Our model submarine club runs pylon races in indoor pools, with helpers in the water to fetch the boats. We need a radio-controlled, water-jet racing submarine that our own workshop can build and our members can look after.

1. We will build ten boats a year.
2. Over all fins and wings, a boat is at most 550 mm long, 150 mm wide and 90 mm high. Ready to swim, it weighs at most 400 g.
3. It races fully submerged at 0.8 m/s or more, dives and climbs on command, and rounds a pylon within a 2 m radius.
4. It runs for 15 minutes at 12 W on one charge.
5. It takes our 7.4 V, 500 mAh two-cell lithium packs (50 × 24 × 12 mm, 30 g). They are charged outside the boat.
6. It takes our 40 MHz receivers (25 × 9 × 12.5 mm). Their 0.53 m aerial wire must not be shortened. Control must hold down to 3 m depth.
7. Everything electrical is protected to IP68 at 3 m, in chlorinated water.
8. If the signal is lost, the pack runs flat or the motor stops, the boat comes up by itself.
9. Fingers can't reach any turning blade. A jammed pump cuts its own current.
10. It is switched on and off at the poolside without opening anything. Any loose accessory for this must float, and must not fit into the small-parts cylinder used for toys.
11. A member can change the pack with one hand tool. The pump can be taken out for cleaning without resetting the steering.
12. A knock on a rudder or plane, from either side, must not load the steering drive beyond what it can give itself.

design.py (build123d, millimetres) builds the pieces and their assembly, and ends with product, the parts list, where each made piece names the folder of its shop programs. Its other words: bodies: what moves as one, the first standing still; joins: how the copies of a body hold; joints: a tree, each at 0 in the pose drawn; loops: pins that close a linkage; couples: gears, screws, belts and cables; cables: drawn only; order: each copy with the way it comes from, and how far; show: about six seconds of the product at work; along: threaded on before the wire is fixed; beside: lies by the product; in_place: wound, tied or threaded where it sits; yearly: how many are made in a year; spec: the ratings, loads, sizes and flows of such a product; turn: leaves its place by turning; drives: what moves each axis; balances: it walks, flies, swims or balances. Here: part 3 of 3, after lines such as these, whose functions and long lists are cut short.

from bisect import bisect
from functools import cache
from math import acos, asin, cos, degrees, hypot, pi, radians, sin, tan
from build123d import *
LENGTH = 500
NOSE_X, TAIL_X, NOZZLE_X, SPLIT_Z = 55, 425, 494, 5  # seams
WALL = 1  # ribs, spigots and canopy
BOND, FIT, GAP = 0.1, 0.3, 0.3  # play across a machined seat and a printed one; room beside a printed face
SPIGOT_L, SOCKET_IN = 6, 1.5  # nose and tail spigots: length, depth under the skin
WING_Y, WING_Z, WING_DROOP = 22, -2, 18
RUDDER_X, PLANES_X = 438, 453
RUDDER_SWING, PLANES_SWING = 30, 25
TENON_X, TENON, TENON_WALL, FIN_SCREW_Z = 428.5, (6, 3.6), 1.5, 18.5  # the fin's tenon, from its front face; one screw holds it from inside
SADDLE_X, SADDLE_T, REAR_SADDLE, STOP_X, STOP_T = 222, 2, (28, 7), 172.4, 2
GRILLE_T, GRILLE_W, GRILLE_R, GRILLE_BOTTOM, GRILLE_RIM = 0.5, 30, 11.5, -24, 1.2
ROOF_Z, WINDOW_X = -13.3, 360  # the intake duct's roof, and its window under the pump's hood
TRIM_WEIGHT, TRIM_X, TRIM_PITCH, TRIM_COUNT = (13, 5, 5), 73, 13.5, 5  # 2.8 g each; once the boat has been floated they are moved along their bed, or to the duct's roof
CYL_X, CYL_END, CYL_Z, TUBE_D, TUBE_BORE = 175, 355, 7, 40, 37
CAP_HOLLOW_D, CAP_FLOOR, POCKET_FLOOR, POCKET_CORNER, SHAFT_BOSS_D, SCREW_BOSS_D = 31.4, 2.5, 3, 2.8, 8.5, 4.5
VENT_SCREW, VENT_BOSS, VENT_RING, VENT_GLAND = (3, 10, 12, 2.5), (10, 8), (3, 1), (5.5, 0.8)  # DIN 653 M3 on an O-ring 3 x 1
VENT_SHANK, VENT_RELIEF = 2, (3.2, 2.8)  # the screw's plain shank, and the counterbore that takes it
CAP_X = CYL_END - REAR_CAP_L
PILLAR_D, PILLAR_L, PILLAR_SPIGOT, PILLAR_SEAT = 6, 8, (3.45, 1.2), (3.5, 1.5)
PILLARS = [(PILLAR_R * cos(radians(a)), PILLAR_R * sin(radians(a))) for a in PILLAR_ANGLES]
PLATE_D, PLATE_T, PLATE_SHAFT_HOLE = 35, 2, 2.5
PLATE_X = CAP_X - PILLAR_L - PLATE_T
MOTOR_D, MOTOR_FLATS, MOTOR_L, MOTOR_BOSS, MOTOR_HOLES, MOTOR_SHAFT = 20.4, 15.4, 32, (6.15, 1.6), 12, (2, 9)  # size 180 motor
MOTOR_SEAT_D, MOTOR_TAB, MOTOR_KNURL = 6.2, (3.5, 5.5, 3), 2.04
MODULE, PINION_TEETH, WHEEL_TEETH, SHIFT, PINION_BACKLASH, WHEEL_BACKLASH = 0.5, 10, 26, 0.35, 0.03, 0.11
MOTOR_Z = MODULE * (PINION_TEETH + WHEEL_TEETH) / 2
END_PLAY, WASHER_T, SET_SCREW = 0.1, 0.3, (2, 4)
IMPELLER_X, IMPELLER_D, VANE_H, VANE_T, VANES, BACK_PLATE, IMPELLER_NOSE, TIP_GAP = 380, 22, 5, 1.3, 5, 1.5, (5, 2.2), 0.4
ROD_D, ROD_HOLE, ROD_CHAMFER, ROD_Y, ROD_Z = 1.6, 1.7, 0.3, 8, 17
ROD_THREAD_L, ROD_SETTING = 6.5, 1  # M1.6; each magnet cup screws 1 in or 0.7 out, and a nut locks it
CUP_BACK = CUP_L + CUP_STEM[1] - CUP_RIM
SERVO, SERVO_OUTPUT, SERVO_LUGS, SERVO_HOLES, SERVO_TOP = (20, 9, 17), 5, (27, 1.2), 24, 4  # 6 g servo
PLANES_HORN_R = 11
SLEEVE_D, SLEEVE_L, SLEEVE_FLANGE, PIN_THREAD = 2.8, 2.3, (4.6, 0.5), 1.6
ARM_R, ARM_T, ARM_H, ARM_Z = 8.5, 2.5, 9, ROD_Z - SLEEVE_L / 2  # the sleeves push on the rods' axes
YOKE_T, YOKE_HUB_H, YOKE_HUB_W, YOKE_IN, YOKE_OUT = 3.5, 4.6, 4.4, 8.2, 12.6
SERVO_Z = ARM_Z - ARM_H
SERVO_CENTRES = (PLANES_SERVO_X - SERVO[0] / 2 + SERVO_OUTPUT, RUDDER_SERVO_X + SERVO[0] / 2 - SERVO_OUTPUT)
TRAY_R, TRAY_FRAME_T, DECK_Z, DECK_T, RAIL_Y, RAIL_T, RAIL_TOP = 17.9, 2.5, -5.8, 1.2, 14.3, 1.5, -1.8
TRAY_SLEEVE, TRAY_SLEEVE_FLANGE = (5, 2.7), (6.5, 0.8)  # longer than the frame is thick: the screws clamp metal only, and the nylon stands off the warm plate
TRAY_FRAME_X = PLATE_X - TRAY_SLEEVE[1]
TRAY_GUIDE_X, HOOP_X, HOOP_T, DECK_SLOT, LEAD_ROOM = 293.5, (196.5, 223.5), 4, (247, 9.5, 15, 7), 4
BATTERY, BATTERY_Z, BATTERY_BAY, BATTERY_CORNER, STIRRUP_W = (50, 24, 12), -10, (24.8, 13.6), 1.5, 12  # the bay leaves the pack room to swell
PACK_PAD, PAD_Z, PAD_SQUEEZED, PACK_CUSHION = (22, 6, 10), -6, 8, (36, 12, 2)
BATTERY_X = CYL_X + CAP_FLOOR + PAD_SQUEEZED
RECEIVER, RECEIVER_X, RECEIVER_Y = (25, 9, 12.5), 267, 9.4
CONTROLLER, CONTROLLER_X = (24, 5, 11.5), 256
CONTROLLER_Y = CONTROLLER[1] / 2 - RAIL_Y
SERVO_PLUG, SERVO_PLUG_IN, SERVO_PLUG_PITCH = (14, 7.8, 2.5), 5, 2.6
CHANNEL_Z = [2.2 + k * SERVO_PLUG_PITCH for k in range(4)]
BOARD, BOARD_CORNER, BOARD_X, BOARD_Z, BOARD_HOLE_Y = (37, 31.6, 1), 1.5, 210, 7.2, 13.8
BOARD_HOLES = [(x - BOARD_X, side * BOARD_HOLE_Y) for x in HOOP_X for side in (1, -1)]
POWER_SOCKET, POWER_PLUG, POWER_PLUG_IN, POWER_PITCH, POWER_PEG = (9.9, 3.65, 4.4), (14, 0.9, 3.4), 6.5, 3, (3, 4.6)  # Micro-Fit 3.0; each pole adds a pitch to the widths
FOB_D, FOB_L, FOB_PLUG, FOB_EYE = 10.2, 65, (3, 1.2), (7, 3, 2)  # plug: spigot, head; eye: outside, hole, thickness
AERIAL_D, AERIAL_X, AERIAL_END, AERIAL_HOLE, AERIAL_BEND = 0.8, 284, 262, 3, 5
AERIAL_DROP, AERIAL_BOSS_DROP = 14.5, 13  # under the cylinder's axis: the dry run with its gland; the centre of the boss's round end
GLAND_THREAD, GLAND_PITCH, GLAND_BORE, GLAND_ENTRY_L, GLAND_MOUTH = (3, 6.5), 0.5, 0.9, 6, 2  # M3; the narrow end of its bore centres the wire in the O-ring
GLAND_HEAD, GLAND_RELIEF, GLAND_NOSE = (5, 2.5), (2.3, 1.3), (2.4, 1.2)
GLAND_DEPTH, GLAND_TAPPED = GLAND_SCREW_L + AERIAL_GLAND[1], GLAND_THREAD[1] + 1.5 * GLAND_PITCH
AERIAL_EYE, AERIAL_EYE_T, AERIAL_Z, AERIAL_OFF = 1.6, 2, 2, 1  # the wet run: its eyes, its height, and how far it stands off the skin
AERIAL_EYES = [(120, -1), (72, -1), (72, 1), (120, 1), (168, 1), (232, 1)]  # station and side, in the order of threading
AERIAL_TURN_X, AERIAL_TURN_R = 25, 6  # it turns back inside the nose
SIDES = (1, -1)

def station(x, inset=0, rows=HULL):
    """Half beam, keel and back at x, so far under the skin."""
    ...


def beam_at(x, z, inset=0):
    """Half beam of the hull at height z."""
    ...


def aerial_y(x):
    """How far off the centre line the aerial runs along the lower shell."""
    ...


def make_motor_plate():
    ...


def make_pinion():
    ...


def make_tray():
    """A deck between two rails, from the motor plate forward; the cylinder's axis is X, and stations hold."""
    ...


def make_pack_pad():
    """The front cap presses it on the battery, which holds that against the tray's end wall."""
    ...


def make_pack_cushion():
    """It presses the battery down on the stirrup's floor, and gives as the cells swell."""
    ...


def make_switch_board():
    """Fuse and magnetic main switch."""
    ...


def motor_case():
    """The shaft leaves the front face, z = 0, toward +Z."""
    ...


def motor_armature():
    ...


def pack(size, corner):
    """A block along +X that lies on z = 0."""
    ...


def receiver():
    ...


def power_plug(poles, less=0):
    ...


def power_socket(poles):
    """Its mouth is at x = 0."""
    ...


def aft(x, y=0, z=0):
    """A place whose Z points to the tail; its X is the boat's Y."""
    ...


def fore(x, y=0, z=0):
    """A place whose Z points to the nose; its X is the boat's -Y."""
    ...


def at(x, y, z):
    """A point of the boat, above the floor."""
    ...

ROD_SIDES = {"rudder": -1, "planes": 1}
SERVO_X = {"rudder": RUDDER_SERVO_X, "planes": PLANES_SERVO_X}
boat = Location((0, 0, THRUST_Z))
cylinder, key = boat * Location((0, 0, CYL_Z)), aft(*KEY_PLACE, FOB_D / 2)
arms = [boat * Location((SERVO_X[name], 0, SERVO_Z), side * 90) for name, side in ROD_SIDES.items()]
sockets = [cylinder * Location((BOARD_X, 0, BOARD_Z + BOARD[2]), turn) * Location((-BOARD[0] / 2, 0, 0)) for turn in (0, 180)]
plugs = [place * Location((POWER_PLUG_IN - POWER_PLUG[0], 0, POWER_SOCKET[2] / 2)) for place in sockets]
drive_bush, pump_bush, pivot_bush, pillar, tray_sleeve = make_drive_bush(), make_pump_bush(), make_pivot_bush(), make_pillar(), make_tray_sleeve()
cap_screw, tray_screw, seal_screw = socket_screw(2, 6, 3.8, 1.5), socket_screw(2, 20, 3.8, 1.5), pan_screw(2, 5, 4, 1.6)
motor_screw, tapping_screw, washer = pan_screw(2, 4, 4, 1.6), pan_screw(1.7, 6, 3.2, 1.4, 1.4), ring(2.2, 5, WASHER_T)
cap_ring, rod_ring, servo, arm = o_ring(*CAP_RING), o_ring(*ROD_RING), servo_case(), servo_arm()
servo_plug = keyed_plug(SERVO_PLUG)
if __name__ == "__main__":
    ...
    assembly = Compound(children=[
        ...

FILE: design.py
        *[cylinder * aft(CAP_X - PILLAR_L / 2, y, z) * pillar for y, z in PILLARS],  # Pillar
        cylinder * aft(PLATE_X) * make_motor_plate(),  # Motor plate-1
        *[cylinder * aft(TRAY_FRAME_X, y, z) * tray_sleeve for y, z in PILLARS],  # Tray sleeve
        *[cylinder * fore(TRAY_FRAME_X - TRAY_SLEEVE_FLANGE[1], y, z) * tray_screw for y, z in PILLARS],  # Tray screw
        boat * aft(PLATE_X, 0, MOTOR_Z) * motor_case(),  # Motor-1
        boat * aft(PLATE_X, 0, MOTOR_Z) * motor_armature(),  # Motor armature-1
        *[boat * aft(PLATE_X + PLATE_T, side * MOTOR_HOLES / 2, MOTOR_Z) * motor_screw for side in SIDES],  # Motor screw
        boat * aft(PLATE_X + PLATE_T + 2 * END_PLAY, 0, MOTOR_Z) * Location((0, 0, 0), 180 / PINION_TEETH) * make_pinion(),  # Pinion-1
        cylinder * make_tray(),  # Tray-1
        *[place * Location((0, 0, 0), 90) * servo for place in arms],  # Servo
        *[place * arm for place in arms],  # Servo arm
        *[boat * Location((x + side * SERVO_HOLES / 2, 0, SERVO_Z + SERVO_LUGS[1])) * tapping_screw for x in SERVO_CENTRES for side in SIDES],  # Tapping screw
        cylinder * Location((BOARD_X, 0, BOARD_Z)) * make_switch_board(),  # Switch board-1
        *[cylinder * Location((BOARD_X + x, y, BOARD_Z + BOARD[2])) * tapping_screw for x, y in BOARD_HOLES],  # Tapping screw
        boat * fore(TENON_X - TENON_WALL, 0, FIN_SCREW_Z) * tapping_screw,  # Tapping screw-9
        sockets[0] * power_socket(3),  # Battery socket-1
        plugs[0] * power_plug(3),  # Battery plug-1
        sockets[1] * power_socket(2),  # Power socket-1
        plugs[1] * power_plug(2),  # Power plug-1
        cylinder * Location((BATTERY_X, 0, BATTERY_Z)) * pack(BATTERY, BATTERY_CORNER),  # Battery-1
        cylinder * fore(BATTERY_X, 0, PAD_Z) * make_pack_pad(),  # Pack pad-1
        cylinder * Location((HOOP_X[0] + PACK_CUSHION[0] / 2, 0, BATTERY_Z + BATTERY[2])) * make_pack_cushion(),  # Pack cushion-1
        cylinder * Location((CONTROLLER_X, CONTROLLER_Y, DECK_Z)) * pack(CONTROLLER, 1),  # Speed controller-1
        cylinder * Location((RECEIVER_X, RECEIVER_Y, DECK_Z)) * receiver(),  # Receiver-1
        *[cylinder * Location((RECEIVER_X + SERVO_PLUG_IN - SERVO_PLUG[0], RECEIVER_Y, DECK_Z + z)) * servo_plug for z in CHANNEL_Z[:3]],  # Servo plug
    ])


def copies(name, *numbers):
    return [f"{name}-{n}" for n in numbers]


def made(name, material, finish, *threads):
    return {name: {"folder": name.lower().replace(" ", "_"), "material": material, "finish": finish} | ({"threads": list(threads)} if threads else {})}


def stainless(name):
    return {"bought": name, "material": "stainless steel 316", "finish": "stainless steel"}


def put(names, way=None, travel=0):
    return {"put": names if isinstance(names, list) else [names]} | ({"from": list(way), "travel": travel} if way else {})


def group(name, *steps):
    return {"group": name, "steps": list(steps)}


def lead(d, colour, *points):
    """Points are (x, y, height over the cylinder's axis, direction)."""
    return {"d": d, "finish": f"{colour} plastic", "through": [["hull", at(x, y, CYL_Z + z), list(way)] for x, y, z, way in points]}


def ribbon(*points):
    """A three-wire lead: pulse, 5 V and ground. Each point also has the step from one wire to the next."""
    return [lead(0.8, colour, *((x + k * dx, y + k * dy, z + k * dz, way) for x, y, z, way, (dx, dy, dz) in points)) for k, colour in ((-1, "orange"), (0, "red"), (1, "brown"))]


def channel(k):
    """Where a lead enters its plug in the receiver."""
    return RECEIVER_X + SERVO_PLUG_IN - SERVO_PLUG[0], RECEIVER_Y, DECK_Z + CHANNEL_Z[k], ASTERN, FANNED


def aerial():
    """The aerial's points: down through the deck, forward along the tube's floor, out through the gland, along the port side into the nose, and back along the starboard side."""
    def in_hull(x, side):
        return x, side * aerial_y(x), height, (side, aerial_y(x + 0.5) - aerial_y(x - 0.5), 0)

    height, mouth = AERIAL_Z - CYL_Z, beam_at(NOSE_X, AERIAL_Z, SOCKET_IN + FIT / 2 + WALL) - AERIAL_D
    drop = [(AERIAL_X, RECEIVER_Y, DECK_Z, DOWN), (AERIAL_X, RECEIVER_Y, AERIAL_BEND - AERIAL_DROP, DOWN), *((x, RECEIVER_Y, -AERIAL_DROP, AHEAD) for x in (AERIAL_X - AERIAL_BEND, CONTROLLER_X))]
    floor = [(x, 0, -AERIAL_DROP, AHEAD) for x in (HOOP_X[1] + HOOP_T / 2, HOOP_X[0], CYL_X + CAP_FLOOR, CYL_X - VENT_BOSS[1] - GLAND_HEAD[1])]
    port, starboard = ([(x, side * y, height, (side, 0, 0)) for x, y in ((AERIAL_TURN_X, AERIAL_TURN_R), (NOSE_X + SPIGOT_L, mouth))] for side in (-1, 1))
    turn = [*port[::-1], (AERIAL_TURN_X - AERIAL_TURN_R, 0, height, STARBOARD), *starboard]
    out, back = ([in_hull(*eye) for eye in AERIAL_EYES if eye[1] == side] for side in (-1, 1))
    return [*drop, *floor, *out, *turn, *back, in_hull(AERIAL_END, 1)]


def thread(d, pitch, x, top, bottom, male=False, y=0):
    return {"male": male, "d": d, "pitch": pitch, "from": [x, y, top], "to": [x, y, bottom]}


UP, DOWN, ASTERN, AHEAD, STARBOARD, PORT = (0, 0, 1), (0, 0, -1), (1, 0, 0), (-1, 0, 0), (0, 1, 0), (0, -1, 0)
OUTBOARD = [(0, side * cos(radians(WING_DROOP)), -sin(radians(WING_DROOP))) for side in SIDES]
TRIM_WEIGHTS = copies("Trim weight", *range(1, TRIM_COUNT + 1))
STROKE = {"rudder": ARM_R * sin(radians(RUDDER_SWING)), "planes": PLANES_HORN_R * sin(radians(PLANES_SWING))}
SERVO_SWING = {name: degrees(asin(stroke / ARM_R)) for name, stroke in STROKE.items()}
MOTOR_NAME, SERVO_NAME, POWER_NAME = "brushed DC motor, size 180, 7.4 V 6 W, 12000 rpm, knurled shaft, with suppression capacitors", "6 g servo 5 V, 0.08 N m, with aluminium arm", "Micro-Fit 3.0 connector 5 A"
ROD_THREAD, CUP_THREAD = thread(ROD_D, 0.35, 0, ROD_THREAD_L, 0, male=True), thread(ROD_D, 0.35, 0, 0, -CUP_BACK)
GLAND_SCREW_THREAD = thread(GLAND_THREAD[0], GLAND_PITCH, 0, -GLAND_RELIEF[1], -GLAND_THREAD[1], male=True)
GLAND_CAP_THREAD = thread(GLAND_THREAD[0], GLAND_PITCH, 0, -VENT_BOSS[1], GLAND_TAPPED - VENT_BOSS[1], y=-AERIAL_DROP)
RED, NYLON = "#e0101a paint", "white plastic"
PLUG_Z, PLUG_OUT = BOARD_Z + BOARD[2] + POWER_SOCKET[2] / 2, BOARD[0] / 2 + POWER_PLUG[0] - POWER_PLUG_IN
FLAT, ON_EDGE, FANNED = (0, 0.9, 0), (0, 0, 0.9), (0, 2.54, 0)
SERVO_LEAD_Z = SERVO_Z - CYL_Z + SERVO_TOP - SERVO[2] + 2.5
CONTROLLER_END, CONTROLLER_Z = CONTROLLER_X + CONTROLLER[0], DECK_Z + CONTROLLER[2] / 2
TAB_END, TAB_Z = PLATE_X - MOTOR_L - MOTOR_TAB[2], MOTOR_Z - CYL_Z + MOTOR_TAB[1]

product = {
    "name": "Water-jet racing submarine",
    "yearly": 10,
    "pieces": {
        **made("Lower shell", "PA12", RED), **made("Upper shell", "PA12", RED), **made("Nose", "PA12", RED), **made("Tail cone", "PA12", RED),
        **made("Canopy", "resin", "#d9b45a paint"), **made("Wing", "PA12", RED), **made("Nozzle", "ABS", RED),
        **made("Fin", "PA12", "white paint"), **made("Upper rudder", "PA12", "white paint"), **made("Lower rudder", "PA12", RED), **made("Stern plane", "PA12", RED),
        **made("Grille", "stainless steel 316", "stainless steel"), **made("Keel weight", "brass C360", "brass"), **made("Trim weight", "brass C360", "brass"),
        **made("Float", "foam", "#e8a8c8 foam"), **made("Rear float", "foam", "#e8a8c8 foam"),
        **made("Pack pad", "foam", "#e8a8c8 foam"), **made("Pack cushion", "foam", "#e8a8c8 foam"),
        **made("Pump bowl", "PA12", NYLON), **made("Pump cover", "PA12", NYLON), **made("Pump bush", "phenolic laminate", "brown plastic"),
        **made("Impeller", "acetal (POM)", "black plastic"), **made("Duct", "PC", "clear"),
        **made("Pump shaft", "stainless steel 316", "stainless steel"), **made("Drive shaft", "stainless steel 316", "stainless steel"),
        **made("Coupling socket", "acetal (POM)", "black plastic"), **made("Coupling dog", "acetal (POM)", "black plastic"),
        **made("Wheel", "acetal (POM)", NYLON), **made("Pinion", "brass C360", "brass"), **made("Drive bush", "phosphor bronze", "bronze"),
        **made("Stub shaft", "stainless spring steel 301", "stainless steel"), **made("Long stub shaft", "stainless spring steel 301", "stainless steel"),
        **made("Pivot bush", "brass C360", "brass"), **made("Pin sleeve", "brass C360", "brass"), **made("Magnet cup", "ABS", "black plastic", CUP_THREAD),
        **made("Rudder yoke", "aluminium 6061-T6", "anodised aluminium"), **made("Planes yoke", "aluminium 6061-T6", "anodised aluminium"),
        **made("Rod head", "ABS", NYLON), **made("Planes rod head", "ABS", NYLON), **made("Rod guide", "PA12", NYLON),
        **made("Rudder pushrod", "brass C260", "brass", ROD_THREAD), **made("Planes pushrod", "brass C260", "brass", ROD_THREAD), **made("Wet rod", "brass C260", "brass", ROD_THREAD),
        **made("Tube", "PC", "clear"), **made("Front cap", "acetal (POM)", NYLON, GLAND_CAP_THREAD), **made("Rear cap", "aluminium 6061-T6", "anodised aluminium"),
        **made("Gland screw", "acetal (POM)", "black plastic", GLAND_SCREW_THREAD),
        **made("Seal plate", "stainless steel 316", "stainless steel"), **made("Pillar", "aluminium 6061-T6", "aluminium"),
        **made("Tray sleeve", "aluminium 6061-T6", "aluminium"), **made("Fob", "PA12", "yellow paint"), **made("Fob plug", "PA12", "yellow paint"),
        **made("Motor plate", "aluminium 5052-H32", "aluminium"), **made("Tray", "PA12", "dark grey plastic"), **made("Switch board", "FR4", "green plastic"),
        "Wing dowel": stainless("ISO2338 1.5x16"), "Locating pin": stainless("ISO2338 2x10"), "Hatch screw": stainless("ISO10642 M2x6"),
        "Tray screw": stainless("ISO4762 M2x20"), "Horn screw": stainless("ISO4762 M1.6x6"), "Set screw": stainless("ISO4026 M2x4"),
        "Seal screw": stainless("ISO7045 M2x5"), "Tapping screw": stainless("TAPPING 1.7x6"), "Lock nut": stainless("ISO4032 M1.6"),
        # The screws that run in metal and shake get threadlocker; those in plastics hold by the thread's friction.
        "Cap screw": stainless("ISO4762 M2x6"), "Motor screw": stainless("ISO7045 M2x4"), "Arm screw": stainless("ISO4762 M1.6x5"),
        "Vent screw": stainless("knurled thumb screw DIN 653 M3 x 10") | {"grams": 2.7, "threads": [thread(VENT_SCREW[0], 0.5, 0, -VENT_SHANK, -VENT_SCREW[1], male=True)]},
        "Insert": {"bought": "INSERT M2x4"}, "Thrust washer": {"bought": "NYLON M2"},
        "Magnet": {"bought": "MAGNET 5x3"}, "Switch magnet": {"bought": "MAGNET 8x3"},  # epoxy-coated, for pool water
        "Cap O-ring": {"bought": "ORING 34x2", "material": "rubber NBR"}, "Rod O-ring": {"bought": "ORING 1.5x1", "material": "rubber NBR"},
        "Vent O-ring": {"bought": "ORING 3x1", "material": "rubber NBR"}, "Gland O-ring": {"bought": "ORING 0.74x1.02", "material": "rubber NBR"},
        "Strap": {"bought": "elastic cord ring, EPDM, 2 mm cord, 107 mm round when slack", "material": "rubber EPDM", "finish": "black rubber", "grams": 0.4},
        "Lip seal": {"bought": "rotary shaft seal 2 x 6 x 3, NBR", "material": "rubber NBR", "finish": "black rubber", "grams": 0.1},
        "Motor": {"bought": MOTOR_NAME, "material": "steel", "finish": "zinc steel", "grams": 21, "threads": [thread(2, 0.4, side * MOTOR_HOLES / 2, 0, -3) for side in SIDES]},
        "Motor armature": {"bought": MOTOR_NAME, "material": "steel", "finish": "steel", "grams": 9},
        "Servo": {"bought": SERVO_NAME, "material": "ABS", "finish": "#1e46b4 plastic", "grams": 5.4},
        "Servo arm": {"bought": SERVO_NAME, "material": "aluminium", "finish": "aluminium", "grams": 0.6, "threads": [thread(PIN_THREAD, 0.35, ARM_R, ARM_H, ARM_H - ARM_T)]},
        "Battery": {"bought": "lithium polymer battery, two cells, 7.4 V 500 mAh, with protection circuit and thermistor built in, and a three-wire lead with the cell tap", "material": "aluminium", "finish": "#b4b9c0 plastic", "grams": 30},
        "Speed controller": {"bought": "forward-only speed controller for a brushed motor, 7.4 V 10 A, with soft start, switching 5 V 2 A supply, lost-signal stop and low-voltage cut-off",
                             "material": "FR4", "finish": "#c0281e plastic", "grams": 4},
        "Receiver": {"bought": "40 MHz four-channel micro receiver 5 V", "material": "ABS", "finish": "black plastic", "grams": 5},
        "Servo plug": {"bought": "three-pole servo plug, keyed", "material": "PA6", "finish": "black plastic", "grams": 0.3},
        "Battery socket": {"bought": POWER_NAME + ", three-pole right-angle header", "material": "PA6", "finish": "black plastic", "grams": 0.8},
        "Battery plug": {"bought": POWER_NAME + ", three-pole latching plug", "material": "PA6", "finish": "black plastic", "grams": 0.7},
        "Power socket": {"bought": POWER_NAME + ", two-pole right-angle header", "material": "PA6", "finish": "black plastic", "grams": 0.6},
        "Power plug": {"bought": POWER_NAME + ", two-pole latching plug", "material": "PA6", "finish": "black plastic", "grams": 0.5}},
    "beside": ["Fob-1", "Switch magnet-1", "Fob plug-1"],
    "bodies": {
        "hull": ["Lower shell-1"],
        "impeller": ["Impeller-1", "Pump shaft-1", "Coupling socket-1", "Coupling dog-1", "Drive shaft-1", "Wheel-1", *copies("Set screw", 1, 2, 3, 4)],
        "armature": ["Motor armature-1", "Pinion-1"],
        "rudder": ["Rudder yoke-1", "Upper rudder-1", "Lower rudder-1", "Long stub shaft-1", "Stub shaft-1", "Pin sleeve-3", "Horn screw-1", *copies("Set screw", 5, 6)],
        "planes": ["Planes yoke-1", *copies("Stern plane", 1, 2), *copies("Stub shaft", 2, 3), "Pin sleeve-4", "Horn screw-2", *copies("Set screw", 7, 8)],
        "rudder rod": ["Rudder pushrod-1", "Wet rod-1", *copies("Rod head", 1, 3), *copies("Magnet cup", 1, 3), *copies("Lock nut", 1, 3), *copies("Magnet", 1, 3)],
        "planes rod": ["Planes pushrod-1", "Wet rod-2", "Rod head-2", "Planes rod head-1", *copies("Magnet cup", 2, 4), *copies("Lock nut", 2, 4), *copies("Magnet", 2, 4)],
        "rudder arm": ["Servo arm-1", "Pin sleeve-1", "Arm screw-1"],
        "planes arm": ["Servo arm-2", "Pin sleeve-2", "Arm screw-2"]},
    "joins": [
        *([name, "Lower shell-1", "glue"] for name in ["Nose-1", "Grille-1", "Keel weight-1", "Locating pin-1", *copies("Wing", 1, 2), *copies("Wing dowel", 1, 2, 3, 4)]),
        *([f"Wing dowel-{k}", f"Wing-{(k + 1) // 2}", "glue"] for k in (1, 2, 3, 4)),
        *([name, "Upper shell-1", "glue"] for name in ["Canopy-1", *copies("Float", 1, 2)]), ["Rear float-1", "Float-2", "glue"],
        *([name, "Tail cone-1", "glue"] for name in ["Nozzle-1", "Duct-1", *copies("Pivot bush", 1, 2, 3, 4)]),
        ["Upper rudder-1", "Long stub shaft-1", "glue"], ["Lower rudder-1", "Stub shaft-1", "glue"],
        ["Stern plane-1", "Stub shaft-2", "glue"], ["Stern plane-2", "Stub shaft-3", "glue"],
        ["Rudder pushrod-1", "Rod head-1", "glue"], ["Planes pushrod-1", "Rod head-2", "glue"], ["Wet rod-1", "Rod head-3", "glue"], ["Wet rod-2", "Planes rod head-1", "glue"],
        *([f"Magnet-{k}", f"Magnet cup-{k}", "glue"] for k in (1, 2, 3, 4)),
        ["Magnet-1", "Magnet-3", "magnet"], ["Magnet-2", "Magnet-4", "magnet"],
        *([name, "Tray-1", "glue"] for name in copies("Tray sleeve", 1, 2, 3)), ["Switch magnet-1", "Fob-1", "glue"], ["Fob plug-1", "Fob-1", "glue"],
        ["Pump bush-1", "Pump cover-1", "glue"], ["Pump bush-2", "Pump bowl-1", "glue"],
        *([name, "Rear cap-1", "press"] for name in ["Lip seal-1", *copies("Drive bush", 1, 2)]), ["Pinion-1", "Motor armature-1", "press"],
        # The knurled inserts are melted in
        ["Insert-1", "Tail cone-1", "press"], *([name, "Pump bowl-1", "press"] for name in copies("Insert", 2, 3, 4)),
        *([name, "Lower shell-1", "press"] for name in copies("Insert", 5, 6, 7, 8, 9, 10)), ["Insert-11", "Rod guide-1", "press"],
        # These are on double-sided tape, which peels off
        ["Receiver-1", "Tray-1", "glue"], ["Speed controller-1", "Tray-1", "glue"], ["Pack pad-1", "Battery-1", "glue"], ["Pack cushion-1", "Battery-1", "glue"],
        *([name, "Lower shell-1", "glue"] for name in TRIM_WEIGHTS),
        # Servo plugs hold by their contacts' springs and power plugs by a latch; all pull out by hand
        *([name, "Receiver-1", "press"] for name in copies("Servo plug", 1, 2, 3)), *([f"{name} plug-1", f"{name} socket-1", "press"] for name in ("Battery", "Power")),
        *([f"{name} socket-1", "Switch board-1", "solder"] for name in ("Battery", "Power"))],
    # The ranges of rudder and planes are the transmitter's end points; rods and arms follow from them.
    "joints": [
        {"name": "impeller", "type": "hinge", "on": "hull", "moves": "impeller", "at": at(IMPELLER_X, 0, 0), "axis": ASTERN},
        {"name": "armature", "type": "hinge", "on": "hull", "moves": "armature", "at": at(PLATE_X, 0, MOTOR_Z), "axis": ASTERN},
        {"name": "rudder", "type": "hinge", "on": "hull", "moves": "rudder", "at": at(RUDDER_X, 0, 0), "axis": UP, "range": [-RUDDER_SWING, RUDDER_SWING]},
        {"name": "planes", "type": "hinge", "on": "hull", "moves": "planes", "at": at(PLANES_X, 0, 0), "axis": STARBOARD, "range": [-PLANES_SWING, PLANES_SWING]},
        *({"name": f"{name} rod", "type": "slide", "on": "hull", "moves": f"{name} rod", "at": at(CYL_END, side * ROD_Y, ROD_Z), "axis": ASTERN, "range": [-STROKE[name], STROKE[name]]}
          for name, side in ROD_SIDES.items()),
        *({"name": f"{name} arm", "type": "hinge", "on": "hull", "moves": f"{name} arm", "at": at(x, 0, SERVO_Z), "axis": UP, "range": [-SERVO_SWING[name], SERVO_SWING[name]]}
          for name, x in SERVO_X.items())],
    "loops": [
        *({"type": "slot", "between": [f"{name} rod", f"{name} arm"], "at": at(SERVO_X[name], side * ARM_R, ARM_Z + SLEEVE_L / 2), "axis": UP, "along": STARBOARD} for name, side in ROD_SIDES.items()),
        {"type": "slot", "between": ["rudder rod", "rudder"], "at": at(RUDDER_X, -ARM_R, ARM_Z + SLEEVE_L / 2), "axis": UP, "along": STARBOARD},
        {"type": "slot", "between": ["planes rod", "planes"], "at": at(PLANES_X, YOKE_IN - SLEEVE_L / 2, PLANES_HORN_R), "axis": STARBOARD, "along": UP}],
    "couples": [{"follows": "armature", "drive": "impeller", "ratio": -WHEEL_TEETH / PINION_TEETH, "between": ["Pinion-1", "Wheel-1"]}],
    # The control surfaces' peak torque is that at which the magnets pull apart, about 6.5 N; pushing, a stalled servo gives 9.4 N.
    "drives": [
        {"joint": "impeller", "by": ["Motor-1", "Motor armature-1"], "rated": 0.009, "peak": 0.038, "speed": 27700},
        {"joint": "rudder", "by": ["Servo-1", "Servo arm-1"], "rated": 0.03, "peak": 0.055, "speed": 500},
        {"joint": "planes", "by": ["Servo-2", "Servo arm-2"], "rated": 0.04, "peak": 0.07, "speed": 380}],
    "balances": True,  # it swims, with 2 to 3% reserve buoyancy, and dives by speed and plane angle

    # 7.4 V rail: battery, 1.5 A running and 5 A at stall -> three 20 AWG wires (plus, cell tap for the balance charger, minus) -> battery socket
    #   -> 2 A time-lag fuse, which a jammed pump opens within seconds -> main switch's transistor -> power socket -> 22 AWG pair -> speed controller.
    #   Motor: 22 AWG pair from the speed controller. No brake, no encoder.
    # 5 V rail: the speed controller's switching supply, 2 A; 0.2 A running and 0.8 A with both servos stalled -> three-wire lead -> receiver, channel 3 (throttle).
    #   Planes servo: three-wire lead to channel 1. Rudder servo: three-wire lead to channel 2. Each has its own driver and potentiometer.
    # The motor's 4.5 W of heat goes by plate, pillars and rear cap, all aluminium with heat paste between them, to the water: 7 K/W.
    # Sensors: the speed controller stops the motor on a lost signal or a flat pack; the pack's own circuit reads its thermistor.
    # Stop: the switch magnet in its fob, held to the port side, unlatches the main switch and cuts both rails, with the hatch on or off.
    "cables": [
        *(lead(1.6, colour, (BATTERY_X, y, PLUG_Z - 10.8, AHEAD), (BOARD_X - PLUG_OUT - 5.2, y, PLUG_Z - 5.4, UP), (BOARD_X - PLUG_OUT, y, PLUG_Z, ASTERN))
          for colour, y in (("red", -POWER_PITCH), ("blue", 0), ("black", POWER_PITCH))),
        *(lead(1.4, colour, (BOARD_X + PLUG_OUT, side * POWER_PITCH / 2, PLUG_Z, ASTERN), (245.5 + side, side - 7, 8, (0.55, -0.7, -0.45)), (CONTROLLER_X, CONTROLLER_Y + side, CONTROLLER_Z + 3, ASTERN))
          for colour, side in (("red", -1), ("black", 1))),
        *(lead(1.4, colour, (CONTROLLER_END, CONTROLLER_Y, CONTROLLER_Z + 1.5 - side, ASTERN), (289.5 - side, side - 6.5, 5, (0.55, 0.75, 0.3)), (TAB_END, side * MOTOR_TAB[0], TAB_Z, ASTERN))
          for colour, side in (("red", -1), ("black", 1))),
        *ribbon((CONTROLLER_X, CONTROLLER_Y, CONTROLLER_Z - 3, AHEAD, (0, -0.9, 0)), (244, -9, 1.5, (-0.2, 0.5, 0.85), (-0.85, -0.3, 0)), (242.5, 1, 5.5, STARBOARD, (-0.9, 0, 0)),
                (250, RECEIVER_Y, DECK_Z + CHANNEL_Z[2] + 1, (1, 0, -0.2), FLAT), channel(2)),
        *ribbon((SERVO_CENTRES[0] - SERVO[0] / 2, 0, SERVO_LEAD_Z, AHEAD, ON_EDGE), (238.3, 3.7, SERVO_LEAD_Z, STARBOARD, ON_EDGE), (242, 7.5, SERVO_LEAD_Z, ASTERN, ON_EDGE),
                (253, 8, DECK_Z + CHANNEL_Z[0], (1, 0.2, 0.1), FLAT), channel(0)),
        *ribbon((SERVO_CENTRES[1] - SERVO[0] / 2, 0, SERVO_LEAD_Z, AHEAD, ON_EDGE), (265.5, 4, SERVO_LEAD_Z, STARBOARD, ON_EDGE), (259, 11, SERVO_LEAD_Z, AHEAD, ON_EDGE),
                (247, 11, SERVO_LEAD_Z, AHEAD, FLAT), (242, 11, DECK_Z - 0.5, UP, FLAT), (247, 11, DECK_Z + CHANNEL_Z[1], ASTERN, FLAT), channel(1)),
        # The aerial keeps its factory length and lies stretched out, away from motor and speed controller. Its jacket is unbroken, fused shut at the tip, and greased in the gland;
        # a drop of neutral-cure silicone in the after hoop's eye keeps any pull off the receiver. The turn in the nose is the slack for lifting the cylinder.
        lead(AERIAL_D, "white", *aerial())],
    "order": [
        put("Lower shell-1"),
        put([*copies("Insert", 5, 6, 7, 8, 9, 10), "Locating pin-1"], UP, 40),
        put("Keel weight-1", AHEAD, 65),
        put("Grille-1", UP, 40),
        put("Nose-1", AHEAD, 15),
        *(step for k, way in enumerate(OUTBOARD) for step in (put(copies("Wing dowel", 2 * k + 1, 2 * k + 2), way, 12), put(f"Wing-{k + 1}", way, 12))),
        group("pump",
              put("Pump bowl-1"), put(["Pump bush-2", *copies("Insert", 2, 3, 4)], AHEAD, 20),
              group("rotor", put("Pump shaft-1"), put("Impeller-1", ASTERN, 20), put("Set screw-4", STARBOARD, 12)),
              put("@rotor", AHEAD, 20), put("Thrust washer-1", AHEAD, 16),
              group("cover", put("Pump cover-1"), put("Pump bush-1", ASTERN, 10)),
              put("@cover", AHEAD, 20), put(copies("Cap screw", 1, 2, 3), AHEAD, 10), put("Coupling socket-1", AHEAD, 10), put("Set screw-3", STARBOARD, 8)),
        put("@pump", UP, 40), put(copies("Cap screw", 4, 5, 6, 7), UP, 25),
        group("tail",
              put("Tail cone-1"), put("Insert-1", UP, 10),
              *(put(f"Pivot bush-{k}", way, 10) for k, way in enumerate((UP, DOWN, STARBOARD, PORT), 1)),
              put("Duct-1", ASTERN, 85), put("Nozzle-1", ASTERN, 12),  # all that follows is screwed in, and comes out again
              group("planes linkage", put("Planes yoke-1"), put("Planes rod head-1", UP, 15), put("Pin sleeve-4", PORT, 8), put("Horn screw-2", PORT, 8), put("Wet rod-2", AHEAD, 8)),
              put("@planes linkage", AHEAD, 50),
              *(step for k, way in ((1, STARBOARD), (2, PORT)) for step in (
                  group(f"plane {k}", put(f"Stern plane-{k}"), put(f"Stub shaft-{k + 1}", [-v for v in way], 10)), put(f"@plane {k}", way, 15))),
              put(copies("Set screw", 7, 8), AHEAD, 40),
              group("rudder linkage", put("Rudder yoke-1"), put("Rod head-3", UP, 8), put("Pin sleeve-3", UP, 8), put("Horn screw-1", UP, 10), put("Wet rod-1", AHEAD, 8)),
              put("@rudder linkage", AHEAD, 35),
              group("upper rudder", put("Upper rudder-1"), put("Long stub shaft-1", DOWN, 10)), put("@upper rudder", UP, 25),
              group("lower rudder", put("Lower rudder-1"), put("Stub shaft-1", UP, 10)), put("@lower rudder", DOWN, 15),
              put(copies("Set screw", 5, 6), AHEAD, 25), put("Fin-1", UP, 20), put("Tapping screw-9", AHEAD, 25),
              group("guide", put("Rod guide-1"), put("Insert-11", UP, 8)), put("@guide", AHEAD, 50), put("Cap screw-10", UP, 12),
              put(copies("Lock nut", 3, 4), AHEAD, 8), put(copies("Magnet cup", 3, 4), AHEAD, 10), put(copies("Magnet", 3, 4), AHEAD, 8)),
        put("@tail", ASTERN, 60), put(copies("Cap screw", 8, 9), UP, 25),
        group("cylinder",
              put("Rear cap-1"), put("Drive bush-1", AHEAD, 8), put(["Drive bush-2", *copies("Rod O-ring", 1, 2)], ASTERN, 10),
              put("Lip seal-1", ASTERN, 8), put("Seal plate-1", ASTERN, 5), put(copies("Seal screw", 1, 2), ASTERN, 8), put("Cap O-ring-2", AHEAD, 10),
              put("Drive shaft-1", AHEAD, 25), put("Wheel-1", AHEAD, 12), put("Set screw-1", STARBOARD, 20), put("Coupling dog-1", ASTERN, 8), put("Set screw-2", STARBOARD, 20),
              put(["Thrust washer-2", *copies("Pillar", 1, 2, 3)], AHEAD, 12),
              group("motor", put(["Motor-1", "Motor armature-1"]), put("Motor plate-1", ASTERN, 12), put(copies("Motor screw", 1, 2), ASTERN, 12), put("Pinion-1", ASTERN, 10)),
              put("@motor", AHEAD, 12), put("Tray-1", AHEAD, 37),
              put("Tray sleeve-1") | {"path": [[-5, 0, 0], [0, 0, 15]]}, put(copies("Tray sleeve", 2, 3)) | {"path": [[-5, 0, 0], [0, 0, -15]]},
              put(copies("Tray screw", 1, 2, 3), AHEAD, 22),
              put("Receiver-1", UP, 25), *(put([f"Servo-{k}", f"Servo arm-{k}"]) | {"path": [[0, SERVO[1] / 2 + GAP - RAIL_Y, 0], [0, 0, 35]]} for k in (1, 2)),
              put(copies("Tapping screw", 1, 2, 3, 4), UP, 25), put("Speed controller-1") | {"path": [[-20, 0, 0], [0, 0, 25]]},
              put(copies("Rod head", 1, 2), UP, 12), put(copies("Pin sleeve", 1, 2), UP, 12), put(copies("Arm screw", 1, 2), UP, 15),
              put(["Rudder pushrod-1", "Planes pushrod-1"], ASTERN, 105),
              put(copies("Lock nut", 1, 2), ASTERN, 8), put(copies("Magnet cup", 1, 2), ASTERN, 10), put(copies("Magnet", 1, 2), ASTERN, 8),
              group("board", put("Switch board-1"), put(["Battery socket-1", "Power socket-1"], UP, 8)), put("@board", UP, 15),
              put(copies("Tapping screw", 5, 6, 7, 8), UP, 15), put("Power plug-1", ASTERN, 8),
              *(put(name) | {"path": [[-19, 0, 0], [0, 0, 25]]} for name in copies("Servo plug", 1, 2, 3)),
              group("pack", put("Battery-1"), put("Pack pad-1", AHEAD, 5), put("Pack cushion-1", UP, 5)),
              put("@pack", AHEAD, 60), put("Battery plug-1", AHEAD, 10), put("Tube-1", AHEAD, 175),
              group("front cap", put("Front cap-1"), put("Cap O-ring-1", ASTERN, 10), put("Gland O-ring-1", AHEAD, 12), put("Gland screw-1", AHEAD, 10)),
              put("@front cap", AHEAD, 12),  # along the aerial, which is held taut
              put("Vent O-ring-1", AHEAD, 5), put("Vent screw-1", AHEAD, 12)),
        put("@cylinder", UP, 50), put(TRIM_WEIGHTS, UP, 40),
        put("Strap-1") | {"in_place": "tied"},  # stretched over the tube and hooked on both pegs
        group("hatch", put("Upper shell-1"), put("Canopy-1", UP, 20), put("Float-1", DOWN, 28), put("Float-2", DOWN, 28), put("Rear float-1", DOWN, 28)),
        put("@hatch") | {"path": [[8, 0, 1], [0, 0, 40]], "turn": {"at": at(NOSE_X, 0, station(NOSE_X)[2]), "axis": PORT, "angle": 10}},
        put("Hatch screw-1", UP, 12),
        group("key", put("Fob-1"), put("Switch magnet-1", ASTERN, FOB_L + 5), put("Fob plug-1", ASTERN, 8)), put("@key", STARBOARD, 30)],
    "show": [
        {"move": {"impeller": 720}, "seconds": 0.8, "steady": True},
        {"move": {"impeller": 1800, "planes": -PLANES_SWING}, "seconds": 1, "steady": True},
        {"move": {"impeller": 2880, "planes": 0, "rudder": RUDDER_SWING}, "seconds": 1, "steady": True},
        {"move": {"impeller": 4320, "rudder": -RUDDER_SWING}, "seconds": 1.4, "steady": True},
        {"move": {"impeller": 5400, "rudder": 0, "planes": PLANES_SWING}, "seconds": 1, "steady": True},
        {"move": {"impeller": 6120, "planes": 0}, "seconds": 0.8, "steady": True}],
    "spec": {
        "size": [LENGTH, 132, 78],
        "grams": 312,
        "volts": 7.4, "watts": 12, "run_hours": 0.25,
        "ip": 68,  # the cylinder alone, to 3 m; the hull floods
        "loads": [{"joint": "rudder", "newton_metres": 0.08}, {"joint": "planes", "newton_metres": 0.1}, {"joint": "impeller", "newton_metres": 0.038}],  # drives stalled
        # 0.1 bar is the pump's pressure against a shut nozzle; running, it passes 0.32 litres a second.
        "flows": [{"of": "water", "bar": 0.1, "in": at(SADDLE_X + 1, 0, (ROOF_Z + GRILLE_BOTTOM) / 2), "out": at(LENGTH - 1, 0, 0), "bore": 2}]}}
